We rent sports and games equipment to clubs, schools and holiday parks. We want a table-top table tennis ball launcher, with its own ball store, that one person can practise against. Hirers get no training.

1. Volume: 5,000 a year. Works cost: at most €60 each, without the control box.
2. It stands at the middle of one end of a standard table (2,740 x 1,525 mm, net 152.5 mm) and can aim at both far corners.
3. It takes 40 mm balls of 2.7 g, old or new, up to 40.6 mm.
4. Ball speed adjustable up to at least 25 m/s, and up to 120 balls a minute.
5. Left-right aim changes from ball to ball on the box's command. Height and spin (top, back, side and between) need only change between drills, without tools.
6. It holds at least 120 balls, poured in loose. A caught ball must free itself without the hirer.
7. It runs from our control box: 12 V, 5 A at most, 28 W in normal running. The socket is DIN 41524, five pins over 180 degrees. Pin 1 is +12 V, pin 2 the throwing drive's switched return (limited to 2.9 A), pin 3 feed speed as pulses, pin 4 one aiming pulse, pin 5 the ball count, shield 0 V.
8. With the head at any setting it stays within 360 mm wide, 280 mm deep and 600 mm high.
9. Empty weight at most 3.2 kg. Hirers will lift a full unit by whatever sticks out, and nothing may come off.
10. It comes apart by hand for cleaning. Our depots must be able to replace the parts that grip the ball in ten minutes with a cross-head screwdriver.
11. It works in halls with dust and hair on the floor, and the drives must keep running in it.

---

**What the table and the hirer ask**

1. *Height of the shot.* With the unit's rear at the table's edge, the pan axis is 106 mm in. A fast, straight ball that lands at the far end must pass the net with its radius to spare, so the outlet must stand at least 20 + 152.5 / (1 − 1,264/2,634) = 313 mm high. I put the tube's axis at 430 mm, which also leaves a level head room to swing over a full store.
2. *Aim.* The far corners lie atan(762/2,634) = 16 degrees off the middle. I take ±20.
3. *Rough handling.* A full unit weighs about 2.6 + 0.4 = 3.0 kg, so a lift by the head puts 30 N on it, 80 mm from the pan axis.

**Throwing with one motor**

4. *One wheel against a fixed block.* Two wheels could throw without spin, but need a second fast motor, and the box has one throwing output. With one wheel the ball rolls along the block and leaves at half the rim speed, always spinning. Rolling the whole head round the tube chooses the spin. The price is that speed and spin are tied together.
5. *Wheel of 52 mm.* At 21,500 rpm the rim runs at 58 m/s and the ball leaves at 29. A 40 mm wheel would need 23,900 rpm for 25 m/s, more than the 23,000 rpm motor has.
6. *Motor.* A ball takes ½mv² + ⅓mv² = 1.9 J, so two a second take 3.8 W. The 385-size motor gives 0.007 N m x 2,250 rad/s = 16 W, which leaves room for slip.
7. *Wheel on the motor's spindle.* The hub is a cup round the motor's nose, so the pinch lies over the front bearing. The rim pulls at over 10,000 g, so the natural rubber tyre is cured round 16 dovetails on a glass-filled nylon hub. The hub sits on a 1:5 brass cone with one screw, which makes it replaceable.
8. *Pinch.* The gap is 38 mm. The rubber-faced block floats on a rubber bushing.

**Storing and lifting the balls**

9. *Store below, not over the head.* A hopper on top would put its weight above a head that must swing. So the balls lie in a bucket and are lifted.
10. *Moulded bucket with a wire extension.* The 195 mm bucket alone takes about 56 loose balls. A basket up to 330 mm, dipping to 291 in front, brings that to 145, with 8 more in the channel and tube. Moulding the full height would need a much deeper tool. The uprights stand 31 mm apart along the sides, so no ball gets out.
11. *A pushed queue, not a belt.* A belt would need carriers over the whole lift. Here a wheel with three fingers pushes each ball under a standing queue, and the drive stays at the foot of the channel. The channel is 42 mm clear, 1.4 more than the largest ball. A wire check spring keeps the queue from falling back.
12. *Feed drive.* Ten balls weigh 0.26 N, or 0.011 N m at the 42 mm pickup radius. The rest is for stirring and catches. A 370-size motor through 104:1 gives 0.3 N m rated and 0.7 at the board's 0.6 A limit, which is 17 N at a finger. That puts about 17 MPa in the main gear's teeth (22 N / (4 x 0.8 x 0.4)) and the push puts 10 MPa at the root of the moulded shaft.
13. *Catches.* If the motor stands, a controller on the board reverses it briefly and tries again. Three coil springs on the pickup wheel stir the balls in front of it.
14. *Dust.* The gears run between panel and feed plate, whose rim closes to 0.2 mm.

**Aiming the head**

15. *Pan: swing the head only.* Swinging the whole unit (3 kg at about 100 mm) through 40 degrees in 0.35 s takes 0.03 x 23 = 0.7 N m, too much for a standard 0.4 N m servo. The 0.3 kg head at 80 mm takes 0.0019 x 23 = 0.04 N m. The servo's pin in a fork gives 0.2 N m rated, and its leverage grows from 1.4:1 in the middle toward the ends. The carrier turns on two moulded pins.
16. *Tilt: by hand, ±30 degrees.* Another servo would cost money and the box has no signal for it. The head's weight makes 0.3 x 9.81 x 0.056 = 0.16 N m. A knob turned with 0.1 N m pulls about 165 N on its M3 thread, and the right-hand rubber brake, 13 mm from the pivot, then holds about 1 N m at a friction of 0.5.
17. *Roll: eight clicks.* Weight and the wheel's gyroscopic pull during a pan add up to about 0.15 N m. The detent's 10 N at 28 mm holds 0.29. A stop lug limits the turn to −141 and +186 degrees, so a coiled cord does instead of a slip ring.

**Wiring**

18. A board behind the five-pin socket shares out the supply through four plugs, no two alike. Its fuse, 5 V converter, motor bridge and controller aren't in the model yet. Feed and switch leads run inside the column and the servo's lead down its back. The coiled cord has a moulded strain relief at each end.

**Making 5,000 a year**

- Bucket, column, guides, covers and head: injection-moulded ABS. The pickup wheel's shaft, the pan bearings, bosses and ball channel are moulded in, which serves the cost aim.
- Clear cover: moulded polycarbonate, so that a depot can see the queue.
- Gears, fingers, wheel hub, servo arm, pointer and detent pin: moulded nylon and acetal.
- Basket: bent and cut mild steel wire, resistance-welded, then powder coated.
- Springs: stainless spring wire.
- Tyre, block face and bushing: moulded natural rubber; bucket pad and tube brakes: die-cut rubber.
- Wheel shaft and knob: turned brass.
- Bought: motors, servo, microswitch, socket, plugs, cord, screws.

**Assembly and service**

1. Weld and coat the basket.
2. Build motor, bracket and gears on the feed plate, and screw it to the back panel.
3. Add check spring, pickup wheel, scoop, switch and board; plug in feed and switch.
4. Screw on the upper guide with four screws and clip on the clear cover.
5. Hang the tube in its carrier. Fit motor and wheel in the right shell and close the shells round the tube.
6. Seat the carrier, then screw down the top cover with the servo in it. Plug in, and close the socket and motor covers.
7. Slide the basket's hooks under the bucket's rim, drop the column over two bolts and tighten the wing nuts.

For a new wheel or block, take out four head screws, lift off the left shell and, for the wheel, undo its one screw. The detent pin and its spring lie loose in that shell.

**Check against the brief**

- Cost: not costed; a priced parts list must show the €60 before release. One throwing motor, hand-set tilt and roll, stock drives and moulded-in bearings serve it.
- Far corners: met, 20 degrees against 16. Wide balls just behind the net are out of reach.
- Balls to 40.6 mm: to be tested. The edges of the tube's ears leave only about 41 at the ends of the tilt, and a ball may wedge there at full pan; if so, the ears must open wider.
- 25 m/s: to be tested; 29 calculated without slip.
- 120 balls a minute: to be tested. There are 172 strokes; if one in five comes up empty, 138 balls remain. A full store may bridge over the wheel and pause the feed; the stirring springs must then reach higher.
- Aim by command, height and spin by hand: met, except that over a full store an upside-down head can't tilt fully down. That stays open until the tube's axis is raised or the basket lowered.
- 120 balls stored: met, about 150.
- Self-freeing: to be tested. I expect one catch in several hundred balls. After five tries in vain the controller leaves the feed off, which would need the hirer; it must instead try again after a pause.
- Supply: 5 A met, as peaks add up to 2.9 + 0.6 + 0.5 = 4 A. The 28 W isn't shown: wheel and feed take 2.15 A, or 26 W, and the servo about 2 W, which leaves nothing for the board's losses. The draw has to be measured, and the wheel motor must take less if it is over.
- Size: met. 326 mm wide, about 245 deep with the head tilted down, about 540 high with it tilted up.
- Mass: met, an estimated 2.6 kg.
- Lifting by any part: to be tested. The arms' slots open downward, so with plain arms only the wing nuts' grip would carry the bucket. A lip 3.5 mm high round each bolt's washer therefore catches it even when the nut is three turns, or 2.4 mm, slack. Five turns free the column. A lift by the head, 30 x 0.056 = 1.7 N m, can also slip the tilt brake onto its stop, whose strength has to be worked out.
- Apart by hand: met, but the wing nuts lie under the balls, so the store must be emptied first.
- Ten-minute change: to be tested.
- Dust: to be tested; the rim shields the gears, but the motors are not sealed. If they clog, their air needs a filter.
- Safe for fingers: missed. The gap beside the swinging carrier is open to them. So is the 45 mm outlet, with the tyre, at up to 58 m/s, less than 30 mm behind its lip; a guard there must be designed before release. Only the box's stop key cuts the servo. Before release the servo's arm must yield on a spring at 0.15 N m, which still gives the head its 0.2. At full pan, where the leverage is 3.1:1, a finger 30 mm from the axis then gets 0.15 x 3.1 / 0.03 = 16 N instead of 41. The model lacks this spring. Its preload and rate have still to be worked out, as the arm can lag up to 72 degrees behind the servo and the torque must hardly rise on the way, and so has the room for it under the servo.

design.py (build123d, millimetres) builds the pieces and their assembly, and ends with product, the parts list, where each made piece names the folder of its shop programs. Part 1 of 3:

FILE: design.py
"""Table tennis robot: a ball bucket with a wire extender, a feed column, and a one-wheel head that pans, tilts and rolls."""

import math
from functools import cache

from build123d import *


BALL, BALL_GRAMS = 40, 2.7  # ITTF ball
WAY = 21  # half the clear width of the ball's way
WALL, THIN, THICK = 2.5, 2, 3
DRAFT, RIB_DRAFT, SHUT_OFF = 1, 0.6, 3  # the last on edges along which a mould's halves shut on each other
COVE, THIN_COVE, THICK_COVE = 1.2, 1, 1.5  # inside corners: half the wall
PILOT = {2.2: 1.8, 2.9: 2.4, 3.5: 2.9, 4.2: 3.5}  # at the mouth, for thread-forming screws in plastic
SCREW_HOLE, BOSS_D, SMALL_BOSS_D = 3.2, 6.4, 5.2

# Bucket. Corners are (x, y, radius) of the right half.
PAD_T, PAD_SIZE, PAD_CORNER, PAD_Y = 1.5, (92, 128), 12, 26
RIM_Z, RIM_LIP, RIM_BEAD = 195, 5.5, 1.5
RIM = [(141, -101, 40), (141, 114, 20)]
FOOT = [(86, -68, 16), (125, 95, 10)]
FOOT_DRAFT, FOOT_TOP, SKIRT, BLEND = 1.5, 160, 2.1, 14
HOPPER = [  # height, front corner, rear corner
    (48, (64, -55, 26), (98, 100, 12)), (60, (83, -73, 27), (106, 101, 12)), (76, (94, -82, 28), (112, 102, 12)), (100, (105, -86, 30), (120, 103, 12)),
    (130, (115, -88, 31), (127, 104, 12)), (162, (124, -90, 32), (130, 105, 12)), (RIM_Z, (131, -92, 32), (132, 106, 12))]
REAR_STEP = [(95, 137), (112, 162)]  # y, z: the rear wall steps out above the body's arms, so gently that the blend inside leaves it its thickness
FLOOR_APEX, FLOOR_SLOPE = (0, -5, 32), 11  # the floor is a funnel round the scoop
WELL_COVE = 2  # round the sump's floor
WELL = [(59, -46, 16), (58, 44, 9), (75, 44, 4), (75, 120, 5)]
BOLT_X, BOLT_Z, BOLT_HOLE, BOLT_SEAT_Y = 95, 128, 5.5, 98.5

# Basket, on the centre lines of its wires
RING_D, UPRIGHT_D, SET_DOWN = 3.5, 2.5, 0.28  # crossings sink into each other when welded
BASKET_FOOT = (136, -96, 109, RIM_Z + RING_D / 2)  # half width, front, rear, height: 1.25 clear of the bead all round
BASKET_TOP = (161, -111, 114.5, 330)
MID_RING_Z = (259, 279)  # front, rear
RING_CORNERS = {"bottom": (35, 16), "middle": (27, 15), "top": (15, 15)}  # front, rear
DIP_Z, DIP_R = 286, 130
BUTT_GAP = 0.2  # as bent; a butt weld then closes each ring
WIRE_PITCH, SIDE_WIRES, FIRST_SIDE_WIRE = 31, 6, -63
UPRIGHTS = {  # length, and for each wire of the right half: x, y at its foot and at its top
    "Rear upright": (136.5, [((WIRE_PITCH * (k + 0.5), 109), (WIRE_PITCH * (k + 0.5), 114)) for k in range(4)] + [((122, 109), (137, 114))]),
    "Side upright": (138.5, [((136, FIRST_SIDE_WIRE + WIRE_PITCH * k), (161, FIRST_SIDE_WIRE + WIRE_PITCH * k)) for k in range(SIDE_WIRES)]),
    "Corner upright": (140.5, [((133, -77), (161, -97))]),
    "Shoulder upright": (136.5, [((120, -90), (147, -111))]),
    "Outer front upright": (124, [((103, -96), (113, -110))]),
    "Long front upright": (114, [((WIRE_PITCH * 2.5, -96), (WIRE_PITCH * 2.5, -109))]),
    "Middle front upright": (105.5, [((WIRE_PITCH * 1.5, -96), (WIRE_PITCH * 1.5, -108))]),
    "Short front upright": (98.5, [((WIRE_PITCH * 0.5, -96), (WIRE_PITCH * 0.5, -107))]),
}
HOOK_Y, HOOK_D, HOOK_R = 15.5, 2.5, 2.5
HOOK_PLAY, HOOK_OUT, HOOK_LEAD = 0.7, 3, (4, 30)  # over the bead and under the lip; from the rim's edge; length and slope of the lead-in
HOOK_LIFT = RIM_BEAD + HOOK_PLAY  # the basket slides on from the front, so far lifted, and drops behind the bead: no hook has to spring
HOOK_TOP, HOOK_FOOT = 199.5, RIM_Z - RIM_LIP - HOOK_LIFT - HOOK_PLAY - HOOK_D / 2
HOOK = [(-8.5, HOOK_TOP), (HOOK_OUT, HOOK_TOP), (HOOK_OUT, HOOK_FOOT), (-3.5, HOOK_FOOT)]  # out from the rim's edge, z: over the ring, and flat under the lip

# Column
PANEL_Y, PANEL_BACK_Y, FLANGE_Y = 72, 75, 83.5
BALL_Y, RAIL = 49, 2  # the balls' middle, and the height of the rail behind them
WALL_EDGE_Y = 47
COLUMN_TOP, COLUMN_HALF, COLUMN_TAPER = 398, 34.5, 1.5
NECK_Z, SHOULDER_Z, HOUSING_HALF, PANEL_FOOT_Z = 190, 155, 72, 5.5
ARM_END, ARM_HALF, ARM_LIP_D, ARM_LIP_H = 109, 14, 12, 3.5  # the lip's inside clears washer and wing nut
COVER_MARGIN, COVER_T, COVER_Y, COVER_FOOT_Z, SKIRT_Y = 3.5, 2.4, 23.5, 86, 40
WINDOW_EDGES, WINDOW_HUB_R, FRONT_RAIL_START = (57, 150), 20, 8  # between these angles the cover shuts the pickup wheel, down to its hub
HEEL_X, HEEL_Z, HEEL_SIZE = 20, 13, (2.2, 12)
CROSS_RIB_Z, CROSS_RIB_PITCH, CROSS_RIBS, RIB_T = 367, 45, 4, 1.6
CLIP_Z, CLIP_W, BARB = (345, 205, 96), 10, 0.6
SCOOP_FRONT_Y, SCOOP_HALF, SCOOP_LIP, SCOOP_KNEE = -44, (57, 57.5), (28, 110), (30, 1.2)  # half widths; height and radius of the lip; y and rise of the knee
SCOOP_SCREW, SCOOP_TOP = (40, 13.5), 44
GUIDE_SCREW, GUIDE_LUG_SCREW, GUIDE_LUG_W = (16, 388), (24.8, 393), 6.4  # two screws behind the channel and two beside it
SWITCH_AT, SWITCH_HOLES, SWITCH_T = (-26.4, 357), 6.5, 5.8  # ultra-subminiature microswitch; its lever lies in the waist between two balls of the standing queue
LEVER_ROOT, LEVER_SWING = (5.1, -5.5), 22
CHECK_SCREW, CHECK_WIRE, CHECK_EYE, CHECK_LEG, CHECK_WAY = (61, 110), 0.6, 1.9, 43, 152
CHECK_TAIL, CHECK_KEY = 9, 6.5
WIRE_SLOT_AT, WIRE_SLOT = (-27.3, 297), (12, 5.5)  # a plug passes through it
SERVO_LEAD_AT = (9, 76.5)  # x, y: down the panel's back

# Feed, about the pickup wheel's axis
FEED_Z, ORBIT, HUB_R, TURN_OFF = 74, 42, 18, 45  # the balls leave their circle at TURN_OFF degrees
TURN_R = ORBIT / (1 / math.cos(math.radians(TURN_OFF)) - 1)  # the bend from there into the upright channel
CHANNEL_START = (ORBIT + TURN_R) * math.sin(math.radians(TURN_OFF))
BLANK_R, BLANK_ARC = 44, (100.6, 160)  # a rib keeps balls out of the pockets between these angles
GUARD_Y, GUARD_ARC = 30, (150, 204)  # here the pickup ring stands further forward, so that no ball lies on an edge where the fingers come down
MODULE, SHIFT, BACKLASH = 0.8, 0.3, 0.14
PINION_TEETH, YELLOW_TEETH, GREEN_TEETH, MAIN_TEETH = 12, 40, 56, 80
GREEN_ANGLE, YELLOW_ANGLE, MOTOR_ANGLE = 115, 105, 160  # each from the gear before
FRONT_GEARS_Y, REAR_GEARS_Y, FACE, GEAR_HUB_PROUD = 77.5, 82, 4, 0.3
GATE_PAD_R, GATE_PAD_D, GATE_ROOM = 9, 2.6, 0.8  # a pad on each transfer gear's web keeps the gate's vestige off the thrust faces; the plate is relieved so deep over the green gear's
POST_D, POST_L, POST_Y, RUN = 4, 16, 74.5, 0.25  # ISO 2338 dowels
PLATE_Y, PLATE_BOX = 86.5, (-58, -42, 42, 92)
PLATE_RIBS, PLATE_RIB_L = 3, 72
PLATE_SCREWS = [(32, -30), (32, 76), (-46, -28), (-49, 18)]
SHAFT_D, SHAFT_END_Y, SHAFT_TIP_D, HUB_FLATS = 9, 58.8, 7, 13
MAIN_GATE_R, GATE_DIMPLE_D = 5.7, 2.3  # on the end of the main gear's hexagon, toward a corner
WHEEL_FRONT_Y, WHEEL_WEB_Y, FINGER_REAR_Y = 42.5, 56, 46
FINGERS, FINGER_START, FINGER_SCREW, FINGER_PIN, FINGER_PIN_D = 3, 60, (0, 13), (5.6, 12.6), 3.4
FINGER_FOOT, FINGER_ROOT = [(9, 8.5, 1.5), (9, 15, 1.5)], [(7.5, 17.4), (-5, 17.4, 1.5)]  # its rear and its leading side
FINGER_R, FINGER_TIP = 50, (104, 128)  # its tip lies between these angles: it is hooked forward, and draws the ball toward the hub
NOSE_Y, NOSE_WALL = 22, 1.7  # the cap reaches out through the cover
STIR_R, STIR_LEAN, STIR_D, STIR_WIRE, STIR_LENGTHS = 9.6, 5, 10, 2, {"Long": 82, "Medium": 68, "Short": 54}  # they lean outward, so that no vault of balls stands over them
BRACKET_SCREWS = 34
MOTOR_D, MOTOR_L, MOTOR_HOLES, MOTOR_BOSS_D, SPINDLE_D, SPINDLE_L, TAB_PITCH = 24.4, 30.8, 17, 6.4, 2, 10.5, 16  # 370 can motor
KNURL_D, KNURL_L = 2.05, 6.5  # the end of its spindle
SPINDLE_END_Y = PANEL_BACK_Y - WALL + SPINDLE_L
PINION_END_Y = SPINDLE_END_Y + 1.2

# Connector board, about the socket
SOCKET_Z, BOARD_Y, BOARD_SIZE, BOARD_CORNER, BOARD_T, BOARD_SCREWS = 258, 82, (54, 56), 2, 1.6, (44, 46)
PLUGS = {"wheel": (19, -7), "servo": (19, 7), "feed": (-19, -7), "switch": (-19, 7)}
PLUG_KINDS = {"wheel": ("XH", 2), "feed": ("PH", 3), "switch": ("PH", 2), "servo": ("XH", 3)}  # series and ways: no lead fits another's header; the feed's middle way is empty
XH = {"pitch": 2.5, "plug_t": 4.1, "plug_h": 9.8, "header_t": 5.75, "header_h": 7, "header_ends": 2.4, "amps": 3}  # JST XH
PH = {"pitch": 2, "plug_t": 3.3, "plug_h": 8, "header_t": 4.5, "header_h": 6, "header_ends": 1.9, "amps": 2}  # JST PH
JST, PLUG_GRIP, HEADER_FLOOR = {"XH": XH, "PH": PH}, 0.05, 2
DIN_PIN_R, DIN_D, DIN_H = 5, 18, 20  # DIN 41524, five pins over 180 degrees
DIN_ORDER = (3, 5, 2, 4, 1)  # from left to right, looking into the socket with its key at the top
BOX_SIZE, BOX_UP, BOX_REAR_Y, BOX_SCREWS = (66, 100), 4, 104, 78
CORD_AT, CORD_D, COIL_D, COIL_PITCH = (20, 79.6), 2.8, 11, 3.4  # x, y where the cord leaves the socket cover
GROMMET_D, GROMMET_NECK_D, GROMMET_NECK_L, GROMMET_RIM = 9, 6, 2.2, 1.6
GROMMET_KEY_W, GROMMET_TIP_D, GROMMET_OUT, GROMMET_IN = 13, 4.4, 6, GROMMET_NECK_L + GROMMET_RIM  # width of the inner flange; the tapered tail
COIL_PATH = [(38, 4, 385, 0), (42, 4, 240, 32), (54, 90, 240, 32), (47, 91, 334, 11), (33, 91, 334, 0)]

# Pan
TUBE_Z, PAN_Y, PAN_RANGE = 430, 10, 20
ELBOW_R = TUBE_Z - COLUMN_TOP
GUIDE_TOP, GUIDE_FRONT_Y, GUIDE_REAR_Y, GUIDE_SKIRT_Z, CEILING_END_Y = 453, 21, 87, 380, 27.5
TOP_FLANGE_HALF, TOP_SCREW_X, TOP_SCREW_Y = 41, 37, (28, 54, 80)
TOP_COVER = [(32, GUIDE_TOP, 0), (31, 487, 20), (22.5, 520, 9)]  # x, z, radius
PAN_PIN_D, PAN_PIN_L, LUG_R = 5.6, 5, 6
SERVO_Y, SERVO_LUG_Z, SERVO_HOLES, SERVO_OFFSET = 44, 488, (10, 48), 10  # standard servo
SERVO_SIZE, SERVO_NOSE, SERVO_RELIEF, SERVO_RELIEF_Z = (20, 40.4, 37), 10, (6, 3, 4), 22  # its case; the lead's rubber relief on the output end, and its height over the lugs
SERVO_RAIL_X, SERVO_RAIL_W, SERVO_RAIL_H = 16, 6.4, 7.5  # the rail takes the lugs at that end, so that no boss stands in the lead's way
SERVO_SPLINE_D, SERRATIONS, CREST_R, ARM_Z, ARM_R, ARM_HEEL, ARM_PIN_D = 5.9, 25, 0.2, 470, 14, 7, 6
CARRIER_HALF, CHEEK_X, BAR_LOW, BAR_HIGH = 29.8, 26.7, -23.5, 23.5
TONGUE_W, TONGUE_SHORT, TONGUE_TIP, TONGUE_WAY = 4, 1, 1.4, WAY + 0.25  # the tongues end so far short of the tilt pivot, and so far from the ball's middle

# Tilt, about the pivot
TILT_REACH, TILT, TILT_RANGE = 24, 12, 30
CLAMP_R, EAR_X, EAR_HALF, EAR_END_Y, NUT_SEAT_X, BRAKE_W, BRAKE_T, BRAKE_SUNK, POINTER_T = 13, 26, 7.5, 20.5, 24, 12, 1, 0.4, 2
EAR_WAY, EAR_FLARE = 20.4, 6  # half the width between the ears at the tube's mouth, and the angle at which they open from there
CLAMP_WASHER_D, CLAMP_WASHER_T = 12, 1  # under the clamp bolt's head and straight on the brake, so that the ear carries none of the clamp's force
SLEEVE_D, LEFT_SLEEVE_L, RIGHT_SLEEVE_L = 5, 6, 8  # the pivots: each screw holds its sleeve tight on its nut, steel on brass, and the cheek turns on that
NUT_FLATS, NUT_H, NUT_POCKET_H, NUT_POCKET_Y = 5.5, 1.5, 1.9, (-3.3, 4)  # ISO 4035 M3
POINTER_W, POINTER_ANGLE, TICK_R, TICK_STEP = 11, 38, 19.5, 10
KNOB_D, KNOB_L, KNOB_NECK, KNOB_CHAMFER = 16, 7, (10, 1.5), 0.5
TUBE_D, MOUTH_D, TUBE_MOUTH_Y, TUBE_END_Y, BELL_Y, TONGUE_SLOT_Y = 47, 48.6, -3.5, -39, (-22, -12), -10
BORE = [(TUBE_END_Y, 20.8, 20.8), (-30, 20.9, 20.9), (TUBE_MOUTH_Y, 21.2, 22.8), (15, 21.4, 23), (EAR_END_Y + 1, 23, 24)]  # y, half width, half height: a funnel
COLLAR_R, COLLAR_Y, COLLAR_W, CLICKS, NOTCH_R = 26, -26.1, 3.5, 8, 23.9
STOP_R, STOP_ANGLE, STOP_HALF = 28.5, 22.5, 7  # the lug that keeps the cord from winding up
RETAINER_WIRE, RETAINER_Y, RETAINER_WRAP, RETAINER_LEG, RETAINER_TAIL, RETAINER_BENDS = 0.7, -36.2, 227, 27, 2, (1.5, 4)
RETAINER_GROOVE_D, RETAINER_GROOVE_W, RETAINER_WINDOW, NOSE_CHAMFER = 45.2, 1, (1.4, -15), 1  # the window's width and top

# Head, about the point where wheel and block pinch the ball
HEAD_REACH = 56
HEAD_FRONT = [(0, -43, 0), (31, -42.5, 14), (38.5, 0, 40), (27.5, 80.5, 10), (0, 81, 0)]  # x, z, radius
HEAD_SIDE = [(-31, -55, 0), (-35, 0, 80), (-27, 93, 0), (25.5, 93, 0), (33, 30, 60), (33, -55, 0)]  # y, z, radius
HEAD_EDGE = 4
OUTLET = [(35.5, -28), (35.5, -37), (25, -39, THIN_COVE), (24.5, -42), (22.5, -42.3)]  # radius, y: spin ring and lip
RING_EAR, SEAM_TAB_R = (37.6, 12), 6  # the spin ring's two ears: reach and height; a tab crosses the seam underneath
NECK_R, NECK_END_Y, BULKHEAD_Y = 30, 48, 25.2
BULGE_ROOT_X, BULGE_X, BULGE_R, BULGE_Z, BULGE_DRAFT, BULGE_KNEE_Z = 29, 51, 22, 50, 11, 27
HEAD_SCREWS, HEAD_SCREW_SEAT = [(-20.3, 72.5), (19.5, 72.5), (-21, -32.5), (15, -32.5)], 18
COVER_SCREWS, COVER_SCREW_SEAT = [(-10, 23), (10, 23)], 38
BULGE_FOOT, CORD_EXIT = (HEAD_FRONT[2][0] - 4.5, -2), 18  # x, z of the bulge's slope; the cord leaves so far up it
FAST_MOTOR_D, FAST_MOTOR_L, FAST_MOTOR_HOLES, FAST_BOSS, FAST_SPINDLE = 27.7, 37.8, 16, (10, 2.6), (3.175, 13)  # 385 can motor, 1/8 inch spindle
MOTOR_SOCKET_R = 5.5  # from its axis to the socket on its end cap
WELL_D, VENT_D, VENT_R, VENT_ANGLES, SLOT_W, SLOT_PITCH, SLOTS, SLOT_END_X = 29, 4.5, 9.5, (65, 115, 245, 295), 2, 6, 3, 44  # the motor's air
WHEEL_D, WHEEL_W, PINCH, MOTOR_FACE_X = 52, 16, 2, 1  # the wheel is a cup round the motor's nose, so the pinch bears straight on its bearing
HUB_RIM_D, HUB_CUP_D, HUB_BOSS_D, DOVETAILS, DOVETAIL = 41, 37.4, 12.6, 16, (2, 4.8, 2)  # neck, head and height of the ribs that key the tyre
BLOCK_FACE_Z = -19.5
WHEEL_Z = BLOCK_FACE_Z + BALL - PINCH + WHEEL_D / 2
AXLE_D, AXLE_FLAT, AXLE_COLLAR_D, AXLE_X = 6, 2.4, 8, (-21, -15.5, -5.5, -3)  # screw's end, both ends of the 1:5 cone, motor end
AXLE_TAP_DEPTH, AXLE_BORE_D, AXLE_FLAT_L, AXLE_LEAD, EDGE_BREAK = 7, 3.15, 5, 0.6, 0.3
AXLE_BORE_L = AXLE_X[3] - MOTOR_FACE_X + FAST_SPINDLE[1]
HUB_DRAW = 0.5  # left for the screw to draw the hub up its cone
HUB_END_X = AXLE_X[0] - HUB_DRAW - THIN
BLOCK_SIZE, BLOCK_TOP_Z, BLOCK_H, TAB_X, TAB_T, PAD_HALF = (34, 16), -23.5, 7.5, 26, 3, (15, 7)
BLOCK_PLAY, BLOCK_LEDGE, BLOCK_GROOVE_R = 0.2, 1.5, 24  # at each end of the block; height of the ledges that centre its face
BUSH_D, BUSH_BORE, BUSH_L, BUSH_SEAT_Z = 11, 4, 7.5, -32.5
DETENT_Y, DETENT_D, DETENT_L, DETENT_FLOOR_X, DETENT_GUIDE, DETENT_GUIDE_X = 27.2, 5.6, 8.2, 35, 9.2, 26.5
DETENT_RIM = 0.95  # round the spring's pocket
ROLL_LOST = STOP_HALF + math.degrees(math.atan2(DETENT_GUIDE / 2, DETENT_GUIDE_X))
ROLL_RANGE = [STOP_ANGLE - 180 + ROLL_LOST, STOP_ANGLE + 180 - ROLL_LOST]
DETENT_X = NOTCH_R + DETENT_D / 2 * (math.sqrt(2) - 1)
DETENT_SPRING = {"wire": 0.6, "outer": 3.4, "active_coils": 6, "free_length": 8.9, "fitted_length": 7.7}


def polar(radius, angle, start=(0, 0)):
    return (start[0] + radius * math.cos(math.radians(angle)), start[1] + radius * math.sin(math.radians(angle)))


def rise(run, angle):
    return run * math.tan(math.radians(angle))


def column_half(z):
    """Half the back panel's width at that height."""
    return HOUSING_HALF if z < SHOULDER_Z else COLUMN_HALF + rise(COLUMN_TOP - z, COLUMN_TAPER)


def bucket_wall_y(z):
    """The inside of the bucket's rear wall."""
    return FOOT[1][1] - THICK + rise(z - PAD_T, FOOT_DRAFT)


GREEN_AT = polar(MODULE * (MAIN_TEETH + PINION_TEETH) / 2, GREEN_ANGLE)
YELLOW_AT = polar(MODULE * (GREEN_TEETH + PINION_TEETH) / 2, YELLOW_ANGLE, GREEN_AT)
MOTOR_AT = polar(MODULE * (YELLOW_TEETH + PINION_TEETH) / 2, MOTOR_ANGLE, YELLOW_AT)
BRACKET_POSTS = [(MOTOR_AT[0], MOTOR_AT[1] + s * BRACKET_SCREWS / 2) for s in (-1, 1)]
SWITCH_SCREWS = [(SWITCH_AT[0], SWITCH_AT[1] + s * SWITCH_HOLES / 2) for s in (-1, 1)]
BOARD_HOLES = [(s * BOARD_SCREWS[0] / 2, t * BOARD_SCREWS[1] / 2) for s in (-1, 1) for t in (-1, 1)]
BOX_HOLES = [(0, SOCKET_Z + BOX_UP + s * BOX_SCREWS / 2) for s in (-1, 1)]
TOP_SCREWS = [(s * TOP_SCREW_X, y) for s in (-1, 1) for y in TOP_SCREW_Y]
SERVO_SCREWS = [(s * SERVO_HOLES[0] / 2, SERVO_OFFSET + t * SERVO_HOLES[1] / 2) for s in (-1, 1) for t in (-1, 1)]
SERVO_RAIL_Y = SERVO_Y + SERVO_OFFSET - SERVO_HOLES[1] / 2
BULGE_SLOPE = math.degrees(math.atan2(BULGE_KNEE_Z - BULGE_FOOT[1], BULGE_X - BULGE_FOOT[0]))
VENTS = [polar(VENT_R, angle) for angle in VENT_ANGLES]
CORD_EXIT_AT = polar(CORD_EXIT, BULGE_SLOPE, BULGE_FOOT)
CHECK_KEY_AT = polar(CHECK_KEY, CHECK_WAY, CHECK_SCREW)
LUG_Z = TUBE_Z + BAR_HIGH + THICK + 0.5
UP = (Align.CENTER, Align.CENTER, Align.MIN)


# Sketch planes and features that many pieces share

def facing(y):
    """Sketches in x, z; a positive amount goes toward the front."""
    return Plane.XZ.offset(-y)


def beside(x):
    """Sketches in y, z; a positive amount goes to the right."""
    return Plane.YZ.offset(x)


def level(z):
    return Plane.XY.offset(z)


def pair(u, v):
    return [(-u, v), (u, v)]


def raised(spots, dz=FEED_Z):
    return [(x, z + dz) for x, z in spots]


def both_sides(corners):
    """The whole outline from the corners of its right half."""
    return [*corners, *[(-c[0], *c[1:]) for c in reversed(corners) if c[0]]]


def rounded_path(points, radii, closed=False):
    """Straights through the points, with an arc at each corner that has a radius."""
    points, runs = [Vector(p) for p in points], []
    for k, (p, r) in enumerate(zip(points, radii)):
        if not r:
            runs.append([p])
            continue
        a, b = (points[k - 1] - p).normalized(), (points[(k + 1) % len(points)] - p).normalized()
        half = math.radians(a.get_angle(b)) / 2
        runs.append([p + a * r / math.tan(half), p + (a + b).normalized() * (r / math.sin(half) - r), p + b * r / math.tan(half)])
    edges = []
    for run, after in zip(runs, runs[1:] + [runs[0] if closed else None]):
        edges += [Edge.make_three_point_arc(*run)] if len(run) == 3 else []
        edges += [Edge.make_line(run[-1], after[0])] if after else []
    return Wire(edges)


def outline(corners, inset=0, mode=Mode.ADD):
    """A polygon of corners (u, v) or (u, v, radius) in the open sketch, its sides moved in by inset."""
    given = [Vector(c[:2]) for c in corners]
    turning = Vector(0, 0, math.copysign(1, sum(a.cross(b).Z for a, b in zip(given, given[1:] + given[:1]))))
    inward = [turning.cross(b - a).normalized() for a, b in zip(given, given[1:] + given[:1])]
    points, radii = [], []
    for k, corner in enumerate(corners):
        a, b = inward[k - 1], inward[k]
        points.append(given[k] + (a + b) * inset / (1 + a.dot(b)))
        radii.append(max(corner[2] - inset * math.copysign(1, a.cross(b).dot(turning)), 0) if corner[2:] and corner[2] else 0)
    add(Face(rounded_path(points, radii, closed=True)), mode=mode)


def drafted(part, amount, angle=DRAFT, mode=Mode.ADD):
    """Extrudes the pending sketch with its sides leaning in by the angle (out, if it is negative)."""
    plane = part.pending_face_planes[0]
    root = Plane(plane.origin, z_dir=plane.z_dir * math.copysign(1, amount))
    solids = extrude(amount=amount, mode=Mode.PRIVATE).solids()
    add([s.draft([f for f in s.faces() if abs(f.normal_at().dot(root.z_dir)) < 0.5], root, angle) for s in solids], mode=mode)


def posts(plane, spots, d, amount, angle=RIB_DRAFT, mode=Mode.ADD):
    """Round bosses, d across on the plane, that narrow by the angle."""
    way, tip = plane.z_dir * math.copysign(1, amount), d / 2 - rise(abs(amount), angle)
    roots = [Plane(plane.from_local_coords(spot), z_dir=way) for spot in spots]
    add([Solid.make_cone(d / 2, tip, abs(amount), r) if angle else Solid.make_cylinder(d / 2, abs(amount), r) for r in roots], mode=mode)


def holes(plane, spots, d, amount, angle=0):
    posts(plane, spots, d, amount, angle, Mode.SUBTRACT)


def pilots(plane, spots, screw, amount):
    """Pilot holes with a lead-in for thread-forming screws."""
    holes(plane, spots, PILOT[screw], amount, RIB_DRAFT)
    holes(plane, spots, PILOT[screw] + 0.7, math.copysign(0.5, amount), 45)


def edges_on(plane, edges):
    """Those of the edges that lie in a sketch plane."""
    return [e for e in edges if all(abs(plane.to_local_coords(e @ t).Z) < 0.005 for t in (0, 0.5, 1))]


def faces_on(plane, part):
    """The part's faces in a sketch plane, the largest first."""
    return part.faces().filter_by(lambda f: edges_on(plane, f.edges()) == list(f.edges())).sort_by(SortBy.AREA, reverse=True)


def cove(part, plane, radius):
    """Rounds the inside corners of all that rises from the part's faces in a sketch plane."""
    solid, roots = part.solid(), []
    for face in faces_on(plane, part):
        for edge in face.edges():
            beside_it = [f for f in solid.faces() if f != face and edge in f.edges()][0]
            roots += [edge] * ((beside_it.center() - edge @ 0.5).dot(face.normal_at()) > 0 and abs(beside_it.normal_at(edge @ 0.5).dot(plane.z_dir)) < 0.5)
    fillet(roots, radius)


def wire_along(path, d):
    with BuildPart() as wire:
        with BuildSketch(Plane(path @ 0, z_dir=path % 0)):
            Circle(d / 2)
        sweep(path=path)
    return wire.part


# Bucket

def hopper_body(inset):
    """The bowl of the bucket, with its chin in front and its step at the rear."""
    with BuildPart() as hopper:
        for z, (fx, fy, fr), (rx, ry, rr) in HOPPER:
            lift = inset * (RIM_Z - z) / RIM_Z
            with BuildSketch(level(z + lift + 0.1 * inset)):
                outline(both_sides([(fx - inset, fy + inset, fr - inset), (rx - inset, ry - inset, rr - inset)]))
        loft()
        (y0, z0), (y1, z1) = REAR_STEP
        with BuildSketch(beside(0)):
            outline([(y0 - 4, 0), (y0, z0, 5), (y1, z1), (y1, 0)], inset=-inset)
        extrude(amount=RIM[0][0], both=True, mode=Mode.SUBTRACT)
        if inset:
            fillet(hopper.edges(Select.NEW).sort_by(Axis.Z)[-1], THICK_COVE)
    return hopper.part


def foot_body(inset, angle=FOOT_DRAFT, top=FOOT_TOP, bottom=PAD_T):
    with BuildPart() as foot:
        with BuildSketch(level(bottom)):
            outline(both_sides(FOOT), inset + rise(PAD_T - bottom, angle))
        drafted(foot, top - bottom, -angle)
    return foot.part


def bucket_body(inset):
    """The bowl grows out of the foot with a blend round its front and sides."""
    with BuildPart() as body:
        add(hopper_body(inset))
        add(foot_body(inset))
        fillet([e for e in body.edges(Select.NEW) if e.center().Y < FOOT[1][1] / 2], BLEND + inset)
        if not inset:  # under the rear step
            fillet(body.edges().filter_by(Axis.X).filter_by_position(Axis.Z, REAR_STEP[0][1], REAR_STEP[1][1]).sort_by(SortBy.LENGTH)[-1], COVE)
    return body.part


def well_body(wall):
    """The sump that takes the column's foot and the scoop."""
    with BuildPart() as well:
        with BuildSketch(level(PAD_T + THICK - wall)):
            outline(both_sides(WELL), -wall)
        drafted(well, 70, -DRAFT)
        fillet(well.faces().sort_by(Axis.Z)[0].edges(), WELL_COVE + wall)
    return well.part


def over_floor(drop):
    """All that lies over the funnel of the floor."""
    reach = 220
    with BuildPart() as room:
        with BuildSketch(Plane.XZ):
            Polygon((0, 0), (reach, rise(reach, FLOOR_SLOPE)), (reach, reach), (0, reach), align=None)
        revolve(axis=Axis.Z)
    return Pos(FLOOR_APEX) * Pos(0, 0, -drop) * Rot(0, 0, 90) * room.part


def floor_and_well(wall):
    """All that lies over funnel and sump or, a wall further out, over their underside."""
    with BuildPart() as room:
        add(over_floor(wall))
        add(well_body(wall))
        fillet(room.edges(Select.NEW), THICK_COVE + THICK - wall)
    return room.part


@cache
def make_bucket():
    with BuildPart() as room:
        add(bucket_body(THICK))
        add(floor_and_well(0), mode=Mode.INTERSECT)
        fillet(room.edges(Select.NEW), THICK_COVE)
    with BuildPart() as underside:
        add(foot_body(SKIRT, -RIB_DRAFT, 80, -10))
        add(floor_and_well(THICK), mode=Mode.SUBTRACT)
        fillet(underside.edges(Select.NEW), THIN_COVE)
    with BuildPart() as bucket:
        add(bucket_body(0))
        with BuildSketch(level(RIM_Z)):  # flange
            outline(both_sides(RIM))
        extrude(amount=-THICK)
        for z, amount in ((RIM_Z - THICK, THICK - RIM_LIP), (RIM_Z, RIM_BEAD)):  # lip under it, bead round the basket's ring
            with BuildSketch(level(z)):
                outline(both_sides(RIM))
                outline(both_sides(RIM), THIN, Mode.SUBTRACT)
            drafted(bucket, amount, 2)
            fillet(faces_on(level(z), bucket)[0].outer_wire().edges(), THIN_COVE)
        fillet(faces_on(level(RIM_Z - THICK), bucket)[0].inner_wires()[0].edges(), THICK_COVE)
        add([room.part, underside.part], mode=Mode.SUBTRACT)
        fillet(faces_on(level(RIM_Z), bucket)[0].inner_wires()[0].edges(), THICK_COVE + THICK)
        posts(facing(BOLT_SEAT_Y - 1), pair(BOLT_X, BOLT_Z), 13, -4, 2)  # pockets for the M5 bolts' heads
        with BuildSketch(facing(BOLT_SEAT_Y)):
            with Locations(pair(BOLT_X, BOLT_Z)):
                RegularPolygon(4.1, 6, major_radius=False)
        drafted(bucket, -4, -DRAFT, Mode.SUBTRACT)
        holes(facing(BOLT_SEAT_Y), pair(BOLT_X, BOLT_Z), BOLT_HOLE, 6)
    return bucket.part


def make_pad():
    with BuildPart() as pad:
        with BuildSketch():
            RectangleRounded(*PAD_SIZE, PAD_CORNER)
        extrude(amount=PAD_T)
    return pad.part


# Basket

def basket_corner(z, rear):
    """The right front or rear edge of the basket's flare at that height."""
    x, front_y, rear_y, _ = (a + (b - a) * (z - BASKET_FOOT[3]) / (BASKET_TOP[3] - BASKET_FOOT[3]) for a, b in zip(BASKET_FOOT, BASKET_TOP))
    return (x, rear_y if rear else front_y, z)


def ring_corners(which):
    """Points and bend radii of a ring, from its butt weld at the rear."""
    front_z, rear_z = {"bottom": [BASKET_FOOT[3]] * 2, "middle": MID_RING_Z, "top": [BASKET_TOP[3]] * 2}[which]
    front, rear = basket_corner(front_z, False), basket_corner(rear_z, True)
    half = [((BUTT_GAP / 2, *rear[1:]), 0), (rear, RING_CORNERS[which][1]), (front, RING_CORNERS[which][0])]
    dip = [((0, *basket_corner(DIP_Z, False)[1:]), DIP_R)] * (which == "top")
    return list(zip(*half, *dip, *[((-x, y, z), r) for (x, y, z), r in reversed(half)]))


@cache
def ring_path(which):
    return rounded_path(*ring_corners(which))


def make_ring(which):
    return wire_along(ring_path(which), RING_D)


def make_upright(name):
    with BuildPart() as upright:
        Cylinder(UPRIGHT_D / 2, UPRIGHTS[name][0], align=UP)
    return upright.part


def upright_ends(foot, top):
    """Where an upright crosses the inside of the bottom ring and of the top ring."""
    rings = [ring_path("bottom"), ring_path("top")]
    top_z = min(BASKET_TOP[3], DIP_Z + (BASKET_TOP[3] - DIP_Z) * top[0] / BASKET_TOP[0]) if top[1] < BASKET_FOOT[1] else BASKET_TOP[3]
    on = [ring.closest_points(Vertex(*p))[0] for ring, p in zip(rings, ((*foot, BASKET_FOOT[3]), (*top, top_z)))]
    inward = [ring.tangent_at(p).cross(on[1] - on[0]).normalized() for ring, p in zip(rings, on)]
    return [p + n * ((RING_D + UPRIGHT_D) / 2 - SET_DOWN) for p, n in zip(on, inward)]


def upright_places(name):
    places = []
    for foot, top in UPRIGHTS[name][1]:
        ends = upright_ends(foot, top)
        for side in (1, -1):
            a, b = (Vector(side * p.X, p.Y, p.Z) for p in ends)
            places.append(Location(Plane(a - (b - a).normalized() * 1.4, z_dir=b - a)))
    return places


def hook_corners():
    tip = polar(HOOK_LEAD[0], 180 + HOOK_LEAD[1], HOOK[-1])
    return [(x, 0, z) for x, z in (*HOOK, tip)], [0, HOOK_R, HOOK_R, HOOK_R, 0]


def make_rim_hook():
    return wire_along(rounded_path(*hook_corners()), HOOK_D)


# Column

def ball_track(shift, start, top):
    """The ball's way up from the angle start on the pickup circle, shifted to its outside; in the open line builder."""
    CenterArc((0, FEED_Z), ORBIT + shift, start, TURN_OFF - start)
    CenterArc((TURN_R, FEED_Z + CHANNEL_START), TURN_R - shift, 180, TURN_OFF)
    Line((shift, FEED_Z + CHANNEL_START), (shift, top))


def column_corners(margin, foot):
    """The right half of the column's outline above the given corners."""
    return [*foot, (HOUSING_HALF - margin, SHOULDER_Z - margin / 2, 10), (column_half(NECK_Z) - margin, NECK_Z - margin / 2, 10), (COLUMN_HALF - margin, COLUMN_TOP)]


def arm_corners(inner):
    """A mounting arm from x = inner outward, with the slot that drops over the bolt."""
    low, high, slot = BOLT_Z - ARM_HALF, BOLT_Z + ARM_HALF, BOLT_HOLE / 2
    return [(inner, low), (BOLT_X - slot, low, 3.5), (BOLT_X - slot, BOLT_Z + 2.5, 2.6), (BOLT_X + slot, BOLT_Z + 2.5, 2.6), (BOLT_X + slot, low, 3.5),
            (ARM_END, low, 4), (ARM_END, high, 4), (inner, high)]


def clip_spots():
    return [(s * (column_half(z) - COVER_MARGIN), z) for z in CLIP_Z for s in (-1, 1)]


@cache
def make_back_panel():
    foot, reach = [(HOUSING_HALF, PANEL_FOOT_Z, 36)], PANEL_Y - WALL_EDGE_Y
    with BuildPart() as panel:
        with BuildSketch(facing(PANEL_BACK_Y)):
            outline(both_sides(column_corners(0, foot + arm_corners(HOUSING_HALF))))
        extrude(amount=THICK)
        with BuildSketch(facing(PANEL_BACK_Y)):  # stiffening flange
            outline(both_sides(column_corners(0, foot)))
            outline(both_sides(column_corners(0, foot)), THIN, Mode.SUBTRACT)
        drafted(panel, PANEL_BACK_Y - FLANGE_Y)
        with BuildSketch(facing(PANEL_BACK_Y)):  # the arms' flanges reach the bucket's wall
            outline(arm_corners(HOUSING_HALF - WALL))
            outline(arm_corners(HOUSING_HALF - WALL), 2.2, Mode.SUBTRACT)
            mirror(about=Plane.YZ)
        drafted(panel, PANEL_BACK_Y - bucket_wall_y(RIM_Z), RIB_DRAFT)
        split(bisect_by=Plane((0, bucket_wall_y(BOLT_Z), BOLT_Z), z_dir=(0, -1, rise(1, FOOT_DRAFT))))
        cove(panel, facing(PANEL_BACK_Y), THIN_COVE)
        with BuildSketch(facing(PANEL_BACK_Y)):  # gap for the servo's lead and plug
            with Locations((SERVO_LEAD_AT[0], COLUMN_TOP)):
                Rectangle(WIRE_SLOT[0], 4 * THIN)
        drafted(panel, PANEL_BACK_Y - FLANGE_Y, -DRAFT, Mode.SUBTRACT)
        with BuildSketch(facing(PANEL_BACK_Y)):  # flat seats for the barbs of the cover's clips
            with Locations(clip_spots()):
                Rectangle(2.4, CLIP_W + 2)
        drafted(panel, -THIN_COVE, -DRAFT, Mode.SUBTRACT)
        with BuildSketch(facing(PANEL_Y)):  # pickup ring and right wall of the channel
            with BuildLine():
                ball_track(WAY + WALL / 2, GUARD_ARC[0] - 360, COLUMN_TOP - THICK)
                offset(amount=WALL / 2)
            make_face()
        drafted(panel, PANEL_Y - GUARD_Y, RIB_DRAFT)
        with BuildSketch(facing(WALL_EDGE_Y)):  # only the guard, where the fingers come down, keeps that height
            Rectangle(4 * HOUSING_HALF, 2 * COLUMN_TOP)
            outline([polar(r, angle, (0, FEED_Z)) for r, angle in ((0, 0), (2 * WAY + ORBIT, GUARD_ARC[0] - 5), (2 * WAY + ORBIT, GUARD_ARC[1]))], mode=Mode.SUBTRACT)
        drafted(panel, WALL_EDGE_Y - GUARD_Y + 1, -DRAFT, Mode.SUBTRACT)
        with BuildSketch(facing(PANEL_Y)):  # left wall, whose foot strips the balls off the wheel
            with BuildLine():
                CenterArc((TURN_R, FEED_Z + CHANNEL_START), TURN_R + WAY + WALL / 2, 180, TURN_OFF - 2)
                Line((-WAY - WALL / 2, FEED_Z + CHANNEL_START), (-WAY - WALL / 2, COLUMN_TOP - THICK))
                offset(amount=WALL / 2)
            make_face()
        drafted(panel, reach, RIB_DRAFT)
        with BuildSketch(facing(PANEL_Y)):  # rib where the fingers come down
            with BuildLine():
                CenterArc((0, FEED_Z), BLANK_R, BLANK_ARC[0], BLANK_ARC[1] - BLANK_ARC[0])
                offset(amount=WALL / 2)
            make_face()
        drafted(panel, reach, RIB_DRAFT)
        with BuildSketch(facing(PANEL_Y)):  # rail behind the balls
            with BuildLine():
                ball_track(0, -180, COLUMN_TOP - WALL)
                offset(amount=THIN / 2)
            make_face()
        drafted(panel, RAIL, 3)
        cove(panel, facing(PANEL_Y), COVE)
        key_w = 2 * CHECK_EYE - CHECK_WIRE - 0.1
        with BuildSketch(facing(PANEL_Y)):  # a web on the check spring's boss, and on it a key between leg and tail
            with Locations(CHECK_KEY_AT):
                SlotOverall(8.6, key_w + 0.8, rotation=CHECK_WAY)
        drafted(panel, reach, RIB_DRAFT)
        with BuildSketch(facing(WALL_EDGE_Y)):
            with Locations(CHECK_KEY_AT):
                SlotOverall(5.2, key_w, rotation=CHECK_WAY)
        drafted(panel, 1.5)
        with BuildSketch(facing(PANEL_BACK_Y)):  # heels against the bucket's wall
            with Locations(pair(HEEL_X, HEEL_Z)):
                Rectangle(*HEEL_SIZE)
        drafted(panel, PANEL_BACK_Y - bucket_wall_y(PANEL_FOOT_Z), RIB_DRAFT)
        posts(facing(PANEL_Y), pair(BOLT_X, BOLT_Z), ARM_LIP_D + 2 * THIN, ARM_LIP_H)  # lips round the bolts' washers keep the slots on the bolts when a nut is slack
        holes(facing(PANEL_Y), pair(BOLT_X, BOLT_Z), ARM_LIP_D, ARM_LIP_H + 1, -RIB_DRAFT)
        with BuildSketch(facing(PANEL_Y)):  # they are open below, as the slots are
            with Locations(pair(BOLT_X, BOLT_Z)):
                Rectangle(BOLT_HOLE, ARM_LIP_D, align=(Align.CENTER, Align.MAX))
        extrude(amount=ARM_LIP_H + 1, mode=Mode.SUBTRACT)
        with BuildSketch(facing(PANEL_Y)):  # ties the switch's bosses to the wall
            with Locations(SWITCH_AT):
                Rectangle(-SWITCH_AT[0] - WAY - WALL / 2, SWITCH_HOLES + SMALL_BOSS_D + 0.4, align=(Align.MIN, Align.CENTER))
        drafted(panel, reach, RIB_DRAFT)
        for spots, screw, d in ((pair(*SCOOP_SCREW) + pair(*GUIDE_LUG_SCREW) + [CHECK_SCREW], 2.9, BOSS_D), (SWITCH_SCREWS, 2.2, SMALL_BOSS_D)):
            posts(facing(PANEL_Y), spots, d, reach)
            pilots(facing(WALL_EDGE_Y), spots, screw, -10)
            holes(facing(PANEL_BACK_Y), spots, d - 3, reach + THICK - 11.5, RIB_DRAFT)
        for spots, y in ((raised(PLATE_SCREWS), PLATE_Y), (raised(BOARD_HOLES, SOCKET_Z) + BOX_HOLES, BOARD_Y), (pair(*GUIDE_SCREW), FLANGE_Y + 0.3)):
            posts(facing(PANEL_BACK_Y), spots, BOSS_D, PANEL_BACK_Y - y)
            fillet(edges_on(facing(PANEL_BACK_Y), panel.edges(Select.LAST).filter_by(lambda e: e.is_closed)), THIN_COVE)
            pilots(facing(y), spots, 2.9, y - PANEL_Y - 1.5)
        posts(facing(PANEL_BACK_Y), raised([GREEN_AT, YELLOW_AT]), POST_D + 3.6, -2)  # sockets for the gear posts
        holes(facing(PANEL_BACK_Y + 2), raised([GREEN_AT, YELLOW_AT]), POST_D + 0.1, 3)
        with BuildSketch(facing(PANEL_BACK_Y)):  # ways for hub, motor, wires and the cover's clips
            with Locations((0, FEED_Z)):
                Circle(HUB_FLATS / 2 + 2)
            with Locations(raised([MOTOR_AT])):
                RectangleRounded(MOTOR_D + 1.6, BRACKET_SCREWS + 9, 12)
            with Locations(WIRE_SLOT_AT):
                SlotOverall(*WIRE_SLOT, rotation=90)
            with Locations([(x - math.copysign(1.2, x), z) for x, z in clip_spots()]):
                Rectangle(3.2, CLIP_W + 0.6)
        extrude(amount=THICK, mode=Mode.SUBTRACT)
    return panel.part


def cover_body(inset):
    """The clear cover's outside or, inset, its room, open at both ends."""
    past = 5 * bool(inset)
    corners = column_corners(COVER_MARGIN, [(HOUSING_HALF - COVER_MARGIN, COVER_FOOT_Z - past)])
    corners[-1] = (corners[-1][0] - rise(past, COLUMN_TAPER), COLUMN_TOP + past)
    with BuildPart() as cover:
        with BuildSketch(facing(PANEL_Y)):
            outline(both_sides(corners), inset)
        drafted(cover, PANEL_Y - COVER_Y - inset)
        for z, way in ((COVER_FOOT_Z - past, 1), (COLUMN_TOP + past, -1)):  # both open ends lean
            split(bisect_by=Plane((0, PANEL_Y, z), z_dir=(0, rise(1, SHUT_OFF), way)))
        front = [e for f in cover.faces() if f.normal_at().Y < -0.8 for e in f.edges()]
        fillet([e for e in front if abs(e.center().X) > WAY], 5 - inset)
    return cover.part


def cover_window():
    """The opening through which the balls reach the pickup wheel. Its right edge runs straight out from the hub, just past the turn-off, and leads off the balls that lie in no pocket."""
    right, left = ((x, FEED_Z + rise(x, angle)) for x, angle in zip((HOUSING_HALF, -HOUSING_HALF), WINDOW_EDGES))
    with BuildPart() as window:
        with BuildSketch(facing(COVER_Y - 1)):
            outline([right, (0, FEED_Z), left, (-HOUSING_HALF, FEED_Z - 5), (HOUSING_HALF, FEED_Z - 5)], -0.4)
            with Locations((0, FEED_Z)):
                Circle(WINDOW_HUB_R)
        drafted(window, COVER_Y - 1 - SKIRT_Y, SHUT_OFF)
    return window.part


def clip_taper(x, z):
    """The wedge in which a clip of the cover lies."""
    with BuildPart() as wedge:
        with BuildSketch(facing(PANEL_Y - 1)):
            with Locations((x, z)):
                Rectangle(CLIP_W, CLIP_W)
        drafted(wedge, -CLIP_W, SHUT_OFF)
    return wedge.part

@cache
def make_clear_cover():
    rail_y, bend_at = BALL_Y - WAY, (TURN_R, FEED_Z + CHANNEL_START)
    rail_z = polar(TURN_R, 180 + TURN_OFF - FRONT_RAIL_START, bend_at)[1] - THIN
    with BuildPart() as ribs:
        with BuildSketch(facing(COVER_Y + 1)):
            with Locations([(0, CROSS_RIB_Z - k * CROSS_RIB_PITCH) for k in range(CROSS_RIBS)]):
                Rectangle(2 * HOUSING_HALF, RIB_T)
        drafted(ribs, -15, RIB_DRAFT)
        with BuildSketch(level(NECK_Z)):
            outline(both_sides([(4, rail_y - 1), (44, rail_y + 16)]))
        extrude(amount=COLUMN_TOP - NECK_Z, mode=Mode.SUBTRACT)
        with BuildSketch(facing(COVER_Y + 1)):  # rail in front of the balls
            with BuildLine():
                CenterArc(bend_at, TURN_R, 180, TURN_OFF - FRONT_RAIL_START)
                Line((0, bend_at[1]), (0, COLUMN_TOP - THICK - 1))
                offset(amount=THIN / 2)
            make_face()
        drafted(ribs, COVER_Y + 1 - rail_y, RIB_DRAFT)
        with BuildSketch(beside(0)):  # its lead-in
            Polygon((COVER_Y + COVER_T - 0.5, rail_z), (rail_y + 0.5, rail_z + 20), (rail_y + 0.5, rail_z), align=None)
        extrude(amount=ORBIT, both=True, mode=Mode.SUBTRACT)
    with BuildPart() as cover:
        add(cover_body(0))
        add(cover_body(COVER_T) - ribs.part, mode=Mode.SUBTRACT)
        add(cover_window(), mode=Mode.SUBTRACT)
        for x, z in clip_spots():  # clips through the panel: squeeze the sides to free them
            way = math.copysign(1, x)
            with BuildPart():
                with BuildSketch(level(z)):
                    outline([(x + way * u, y) for u, y in ((-1.5, PANEL_Y - 1), (0.3, PANEL_Y - 1), (0.3, PANEL_BACK_Y + 0.05), (0.4 + BARB, PANEL_BACK_Y + 0.05),
                                                           (0.35 + BARB, PANEL_BACK_Y + 0.6), (-0.3, PANEL_BACK_Y + 2.8), (-1.3, PANEL_BACK_Y + 2.8))])
                extrude(amount=CLIP_W, both=True)
                add(clip_taper(x, z), mode=Mode.INTERSECT)
    return cover.part


def trough(drop, thick):
    """The scoop's dish, from the pickup ring up to its lip, wider than the scoop and thick deep under it."""
    half, floor, ring_r = SCOOP_HALF[1] + 2, FEED_Z - ORBIT - WAY, ORBIT + WAY
    with BuildPart() as dish:
        for y, (z, r) in ((WALL_EDGE_Y, (floor, ring_r)), (SCOOP_KNEE[0], (floor + SCOOP_KNEE[1], ring_r)), (SCOOP_FRONT_Y - 2, SCOOP_LIP)):
            edge = z + r - math.sqrt((r + drop) ** 2 - half * half)
            with BuildSketch(facing(y)):
                with BuildLine():
                    ThreePointArc((-half, edge), (0, z - drop), (half, edge))
                    Polyline((half, edge), (half, z - thick), (-half, z - thick), (-half, edge))
                make_face()
        loft(ruled=True)
    return dish.part


@cache
def make_scoop():
    x, z = SCOOP_SCREW
    with BuildPart() as ears:
        with BuildSketch(level(z - 5)):
            with Locations(pair(x - 1, WALL_EDGE_Y - 1)):
                Rectangle(12, 2.6)
        drafted(ears, 30, -RIB_DRAFT)
        add(trough(WALL / 2, 40), mode=Mode.INTERSECT)
    with BuildPart() as scoop:
        add(trough(0, 30))
        add(trough(WALL, 40), mode=Mode.SUBTRACT)
        with BuildSketch():
            outline(both_sides([(SCOOP_HALF[1], SCOOP_FRONT_Y, 16), (SCOOP_HALF[0], WALL_EDGE_Y)]))
        extrude(amount=SCOOP_TOP, mode=Mode.INTERSECT)
        add(ears.part)
        holes(facing(WALL_EDGE_Y), pair(x, z), SCREW_HOLE, 4)
    return scoop.part


def check_spring_path():
    """A tail along the key, an eye under the screw and a long leg that leans into the channel."""
    with BuildLine() as path:
        tail = PolarLine(polar(CHECK_TAIL, CHECK_WAY, polar(CHECK_EYE, CHECK_WAY + 90)), CHECK_TAIL, CHECK_WAY + 180)
        eye = JernArc(tail @ 1, tail % 1, CHECK_EYE, 180)
        PolarLine(eye @ 1, CHECK_LEG, direction=eye % 1)
    return path.wire()


def make_check_spring():  # holds each ball where its finger leaves it, so that the queue hardly falls back
    return wire_along(check_spring_path(), CHECK_WIRE)


def make_board():
    with BuildPart() as board:
        with BuildSketch():
            RectangleRounded(*BOARD_SIZE, BOARD_CORNER)
            with Locations(BOARD_HOLES):
                Circle(SCREW_HOLE / 2, mode=Mode.SUBTRACT)
        extrude(amount=BOARD_T)
    return board.part


def socket_cover_body(inset):
    with BuildPart() as box:
        with BuildSketch(facing(PANEL_BACK_Y)):
            with Locations((0, SOCKET_Z + BOX_UP)):
                RectangleRounded(BOX_SIZE[0] - 2 * inset, BOX_SIZE[1] - 2 * inset, 6 - inset)
        drafted(box, PANEL_BACK_Y - BOX_REAR_Y + inset)
        fillet(box.faces().sort_by(Axis.Y)[-1].edges(), 3 - inset)
    return box.part


def socket_cover_notches(height):
    """Notches for the cord's grommet and the servo's lead, from inside the cover's top wall up; the panel shuts them."""
    with BuildPart() as notches:
        with BuildSketch(level(SOCKET_Z + BOX_UP + BOX_SIZE[1] / 2 - 2 * THIN)):
            with BuildLine():
                arc = CenterArc(CORD_AT, GROMMET_NECK_D / 2, SHUT_OFF, 180 - 2 * SHUT_OFF)
                Polyline(arc @ 1, (CORD_AT[0] - 3.3, PANEL_BACK_Y - 1), (CORD_AT[0] + 3.3, PANEL_BACK_Y - 1), arc @ 0)
            make_face()
            with Locations((SERVO_LEAD_AT[0], PANEL_BACK_Y)):
                RectangleRounded(5, 5, 1)
        extrude(amount=height)
    return notches.part


@cache
def make_socket_cover():
    with BuildPart() as box:
        add(socket_cover_body(0))
        add(socket_cover_body(THIN), mode=Mode.SUBTRACT)
        posts(facing(BOARD_Y), BOX_HOLES, 10, BOARD_Y - BOX_REAR_Y + 1, -RIB_DRAFT)
        holes(facing(BOARD_Y + THIN), BOX_HOLES, 6.6, BOARD_Y - BOX_REAR_Y, -RIB_DRAFT)
        holes(facing(BOARD_Y), BOX_HOLES, SCREW_HOLE, -THIN)
        holes(facing(BOX_REAR_Y), [(0, SOCKET_Z)], DIN_D + 0.6, THIN)
        add(socket_cover_notches(2 * THIN), mode=Mode.SUBTRACT)
    return box.part


# Feed: each piece about its own axis, at its place along y

def gear_outline(teeth, shift):
    """Involute teeth, 20 degrees, in the open sketch; the first tooth points along its x."""
    pitch, pressure = MODULE * teeth / 2, math.radians(20)
    base, root, tip = pitch * math.cos(pressure), pitch + MODULE * (shift - 1.25), pitch + MODULE * (shift + 1)
    involute = lambda a: math.tan(a) - a
    on_pitch = (MODULE * (math.pi / 2 + 2 * shift * math.tan(pressure)) - BACKLASH / 2) / (2 * pitch)
    half = lambda r: math.degrees(on_pitch + involute(pressure) - involute(math.acos(min(base / r, 1))))
    low, edges = max(base, root), []
    for k in range(teeth):
        at = lambda r, side, tooth=k: polar(r, 360 * tooth / teeth + side * half(r))
        for side in (-1, 1):
            edges.append(Edge.make_three_point_arc(at(low, side), at((low + tip) / 2, side), at(tip, side)))
            edges += [Edge.make_line(at(root, side), at(low, side))] if root < low else []
        edges += [Edge.make_line(at(tip, -1), at(tip, 1)), Edge.make_line(at(root, 1), at(root, -1, k + 1))]
    add(Face(Wire(edges)))


def meshing(teeth, line, mate_teeth, mate_turn):
    """How a gear is turned to mesh with a mate that is turned so; line: from the mate to the gear."""
    return line + 180 + (180 + (line - mate_turn) * mate_teeth) / teeth


def transfer_gear(teeth, wheel_y, pinion_y):
    front, rear = FRONT_GEARS_Y, REAR_GEARS_Y + FACE
    with BuildPart() as gear:
        with BuildSketch(facing(wheel_y)):
            gear_outline(teeth, -SHIFT)
        extrude(amount=-FACE)
        for y, amount in ((wheel_y, -1), (wheel_y + FACE, 1)):  # the web lies in the middle
            with BuildSketch(facing(y)):
                Circle(MODULE * teeth / 2 - 3.5)
                Circle(6.5, mode=Mode.SUBTRACT)
            drafted(gear, amount, 10, Mode.SUBTRACT)
        with BuildSketch(facing(pinion_y)):
            gear_outline(PINION_TEETH, SHIFT)
        extrude(amount=front + FACE - rear)
        posts(facing(front - GEAR_HUB_PROUD), [(0, 0)], POST_D + 3, front - rear - 2 * GEAR_HUB_PROUD, 0)
        ends = sorted((front - GEAR_HUB_PROUD, rear + GEAR_HUB_PROUD), key=lambda y: abs(y - wheel_y - FACE / 2))  # the bore widens toward the pinion's end
        holes(facing(ends[0]), [(0, 0)], POST_D + RUN - 0.1, ends[0] - ends[1], -RIB_DRAFT)
        for y, other in (ends, ends[::-1]):
            holes(facing(y), [(0, 0)], POST_D + RUN + 0.6, math.copysign(0.5, y - other), 45)
        posts(facing(ends[0]), [(GATE_PAD_R, 0)], GATE_PAD_D, ends[0] - wheel_y - FACE / 2, -10)
    return gear.part


@cache
def make_yellow_gear():
    return transfer_gear(YELLOW_TEETH, FRONT_GEARS_Y, FRONT_GEARS_Y + FACE)


@cache
def make_green_gear():
    return transfer_gear(GREEN_TEETH, REAR_GEARS_Y, FRONT_GEARS_Y)


def make_pinion():
    with BuildPart() as pinion:
        with BuildSketch(facing(FRONT_GEARS_Y + 0.1)):
            gear_outline(PINION_TEETH, SHIFT)
        extrude(amount=FRONT_GEARS_Y + 0.1 - PINION_END_Y)
        holes(facing(FRONT_GEARS_Y), [(0, 0)], SPINDLE_D - 0.03, FRONT_GEARS_Y - SPINDLE_END_Y)  # pressed on until the spindle meets the floor
        chamfer(pinion.edges().filter_by(GeomType.CIRCLE).filter_by(lambda e: e.is_closed).sort_by(Axis.Y)[0], 0.3)
    return pinion.part


@cache
def make_main_gear():
    rear, end = PLATE_Y - 0.2, WHEEL_WEB_Y + WALL + 0.2
    with BuildPart() as gear:
        with BuildSketch(facing(FRONT_GEARS_Y)):
            gear_outline(MAIN_TEETH, -SHIFT)
        extrude(amount=-FACE)
        for y, amount in ((FRONT_GEARS_Y, -0.8), (FRONT_GEARS_Y + FACE, 0.8)):
            with BuildSketch(facing(y)):
                Circle(MODULE * MAIN_TEETH / 2 - 4)
                Circle(9, mode=Mode.SUBTRACT)
            drafted(gear, amount, 10, Mode.SUBTRACT)
        posts(facing(FRONT_GEARS_Y + FACE), [(0, 0)], SHAFT_D + 5, FRONT_GEARS_Y + FACE - rear)
        with BuildSketch(facing(FRONT_GEARS_Y)):  # the hexagon drives the pickup wheel
            RegularPolygon(HUB_FLATS / 2, 6, major_radius=False)
        drafted(gear, FRONT_GEARS_Y - end, RIB_DRAFT)
        chamfer(gear.faces().sort_by(Axis.Y)[0].edges(), 0.4)
        holes(facing(PLATE_Y), [(0, 0)], SHAFT_D + RUN, PLATE_Y - end + 1, RIB_DRAFT)
        holes(facing(rear), [(0, 0)], SHAFT_D + RUN + 1, 1, 45)
    return gear.part


def plate_corners():
    x0, z0, x1, z1 = PLATE_BOX
    return [(x0, z0, 14), (x1, z0, 14), (x1, z1, 10), (x0, z1, 10)]


@cache
def make_feed_plate():
    tip_y = WHEEL_WEB_Y - 0.3
    with BuildPart() as plate:
        with BuildSketch(facing(PLATE_Y)):
            outline(plate_corners())
        extrude(amount=-WALL)
        with BuildSketch(facing(PLATE_Y)):  # the rim keeps dirt from the gears
            outline(plate_corners())
            outline(plate_corners(), THIN, Mode.SUBTRACT)
        drafted(plate, PLATE_Y - PANEL_BACK_Y - 0.2)
        posts(facing(PLATE_Y), [(0, 0)], SHAFT_D, PLATE_Y - SHAFT_END_Y)
        posts(facing(SHAFT_END_Y), [(0, 0)], SHAFT_TIP_D, SHAFT_END_Y - tip_y)
        pilots(facing(tip_y), [(0, 0)], 3.5, -12.5)
        with BuildSketch(facing(PLATE_Y + WALL)):  # ribs behind the shaft take the fingers' push
            Circle(SHAFT_D / 2)
            for k in range(PLATE_RIBS):
                SlotOverall(PLATE_RIB_L, RIB_T, rotation=90 + 180 * k / PLATE_RIBS)
        drafted(plate, -THICK)
        holes(facing(PLATE_Y + WALL + THICK), [(0, 0)], SHAFT_D - 4.4, 19 + THICK, RIB_DRAFT)
        posts(facing(PLATE_Y + WALL), [GREEN_AT, YELLOW_AT], POST_D + 4.5, -THICK)
        holes(facing(PLATE_Y), [GREEN_AT, YELLOW_AT], POST_D + 0.1, PLATE_Y - POST_Y - POST_L)  # the gears' dowels are shut in between plate and panel
        holes(facing(PLATE_Y), [GREEN_AT, YELLOW_AT], POST_D + 0.6, -0.5, 45)
        with BuildSketch(facing(PLATE_Y)):  # the green gear's gate pad runs over this groove
            with Locations(GREEN_AT):
                Circle(GATE_PAD_R + GATE_PAD_D)
                Circle(GATE_PAD_R - GATE_PAD_D, mode=Mode.SUBTRACT)
        drafted(plate, -GATE_ROOM, 45, Mode.SUBTRACT)
        posts(facing(PLATE_Y), BRACKET_POSTS, BOSS_D, PLATE_Y - PANEL_BACK_Y)
        pilots(facing(PANEL_BACK_Y), BRACKET_POSTS, 2.9, PANEL_BACK_Y - PLATE_Y)
        holes(facing(PLATE_Y), PLATE_SCREWS, SCREW_HOLE, -WALL)
    return plate.part


def make_motor_bracket():
    with BuildPart() as bracket:
        with BuildSketch(facing(PANEL_BACK_Y)):
            RectangleRounded(MOTOR_D + 0.6, BRACKET_SCREWS + 8, 11.5)
            Circle(MOTOR_BOSS_D / 2 + 0.05, mode=Mode.SUBTRACT)
            with Locations([(0, s * pitch / 2) for s in (-1, 1) for pitch in (MOTOR_HOLES, BRACKET_SCREWS)]):
                Circle(SCREW_HOLE / 2, mode=Mode.SUBTRACT)
        extrude(amount=WALL)
    return bracket.part


def round_the_wheel(spot):
    return [polar(math.hypot(*spot), math.degrees(math.atan2(spot[1], spot[0])) + 360 * k / FINGERS) for k in range(FINGERS)]
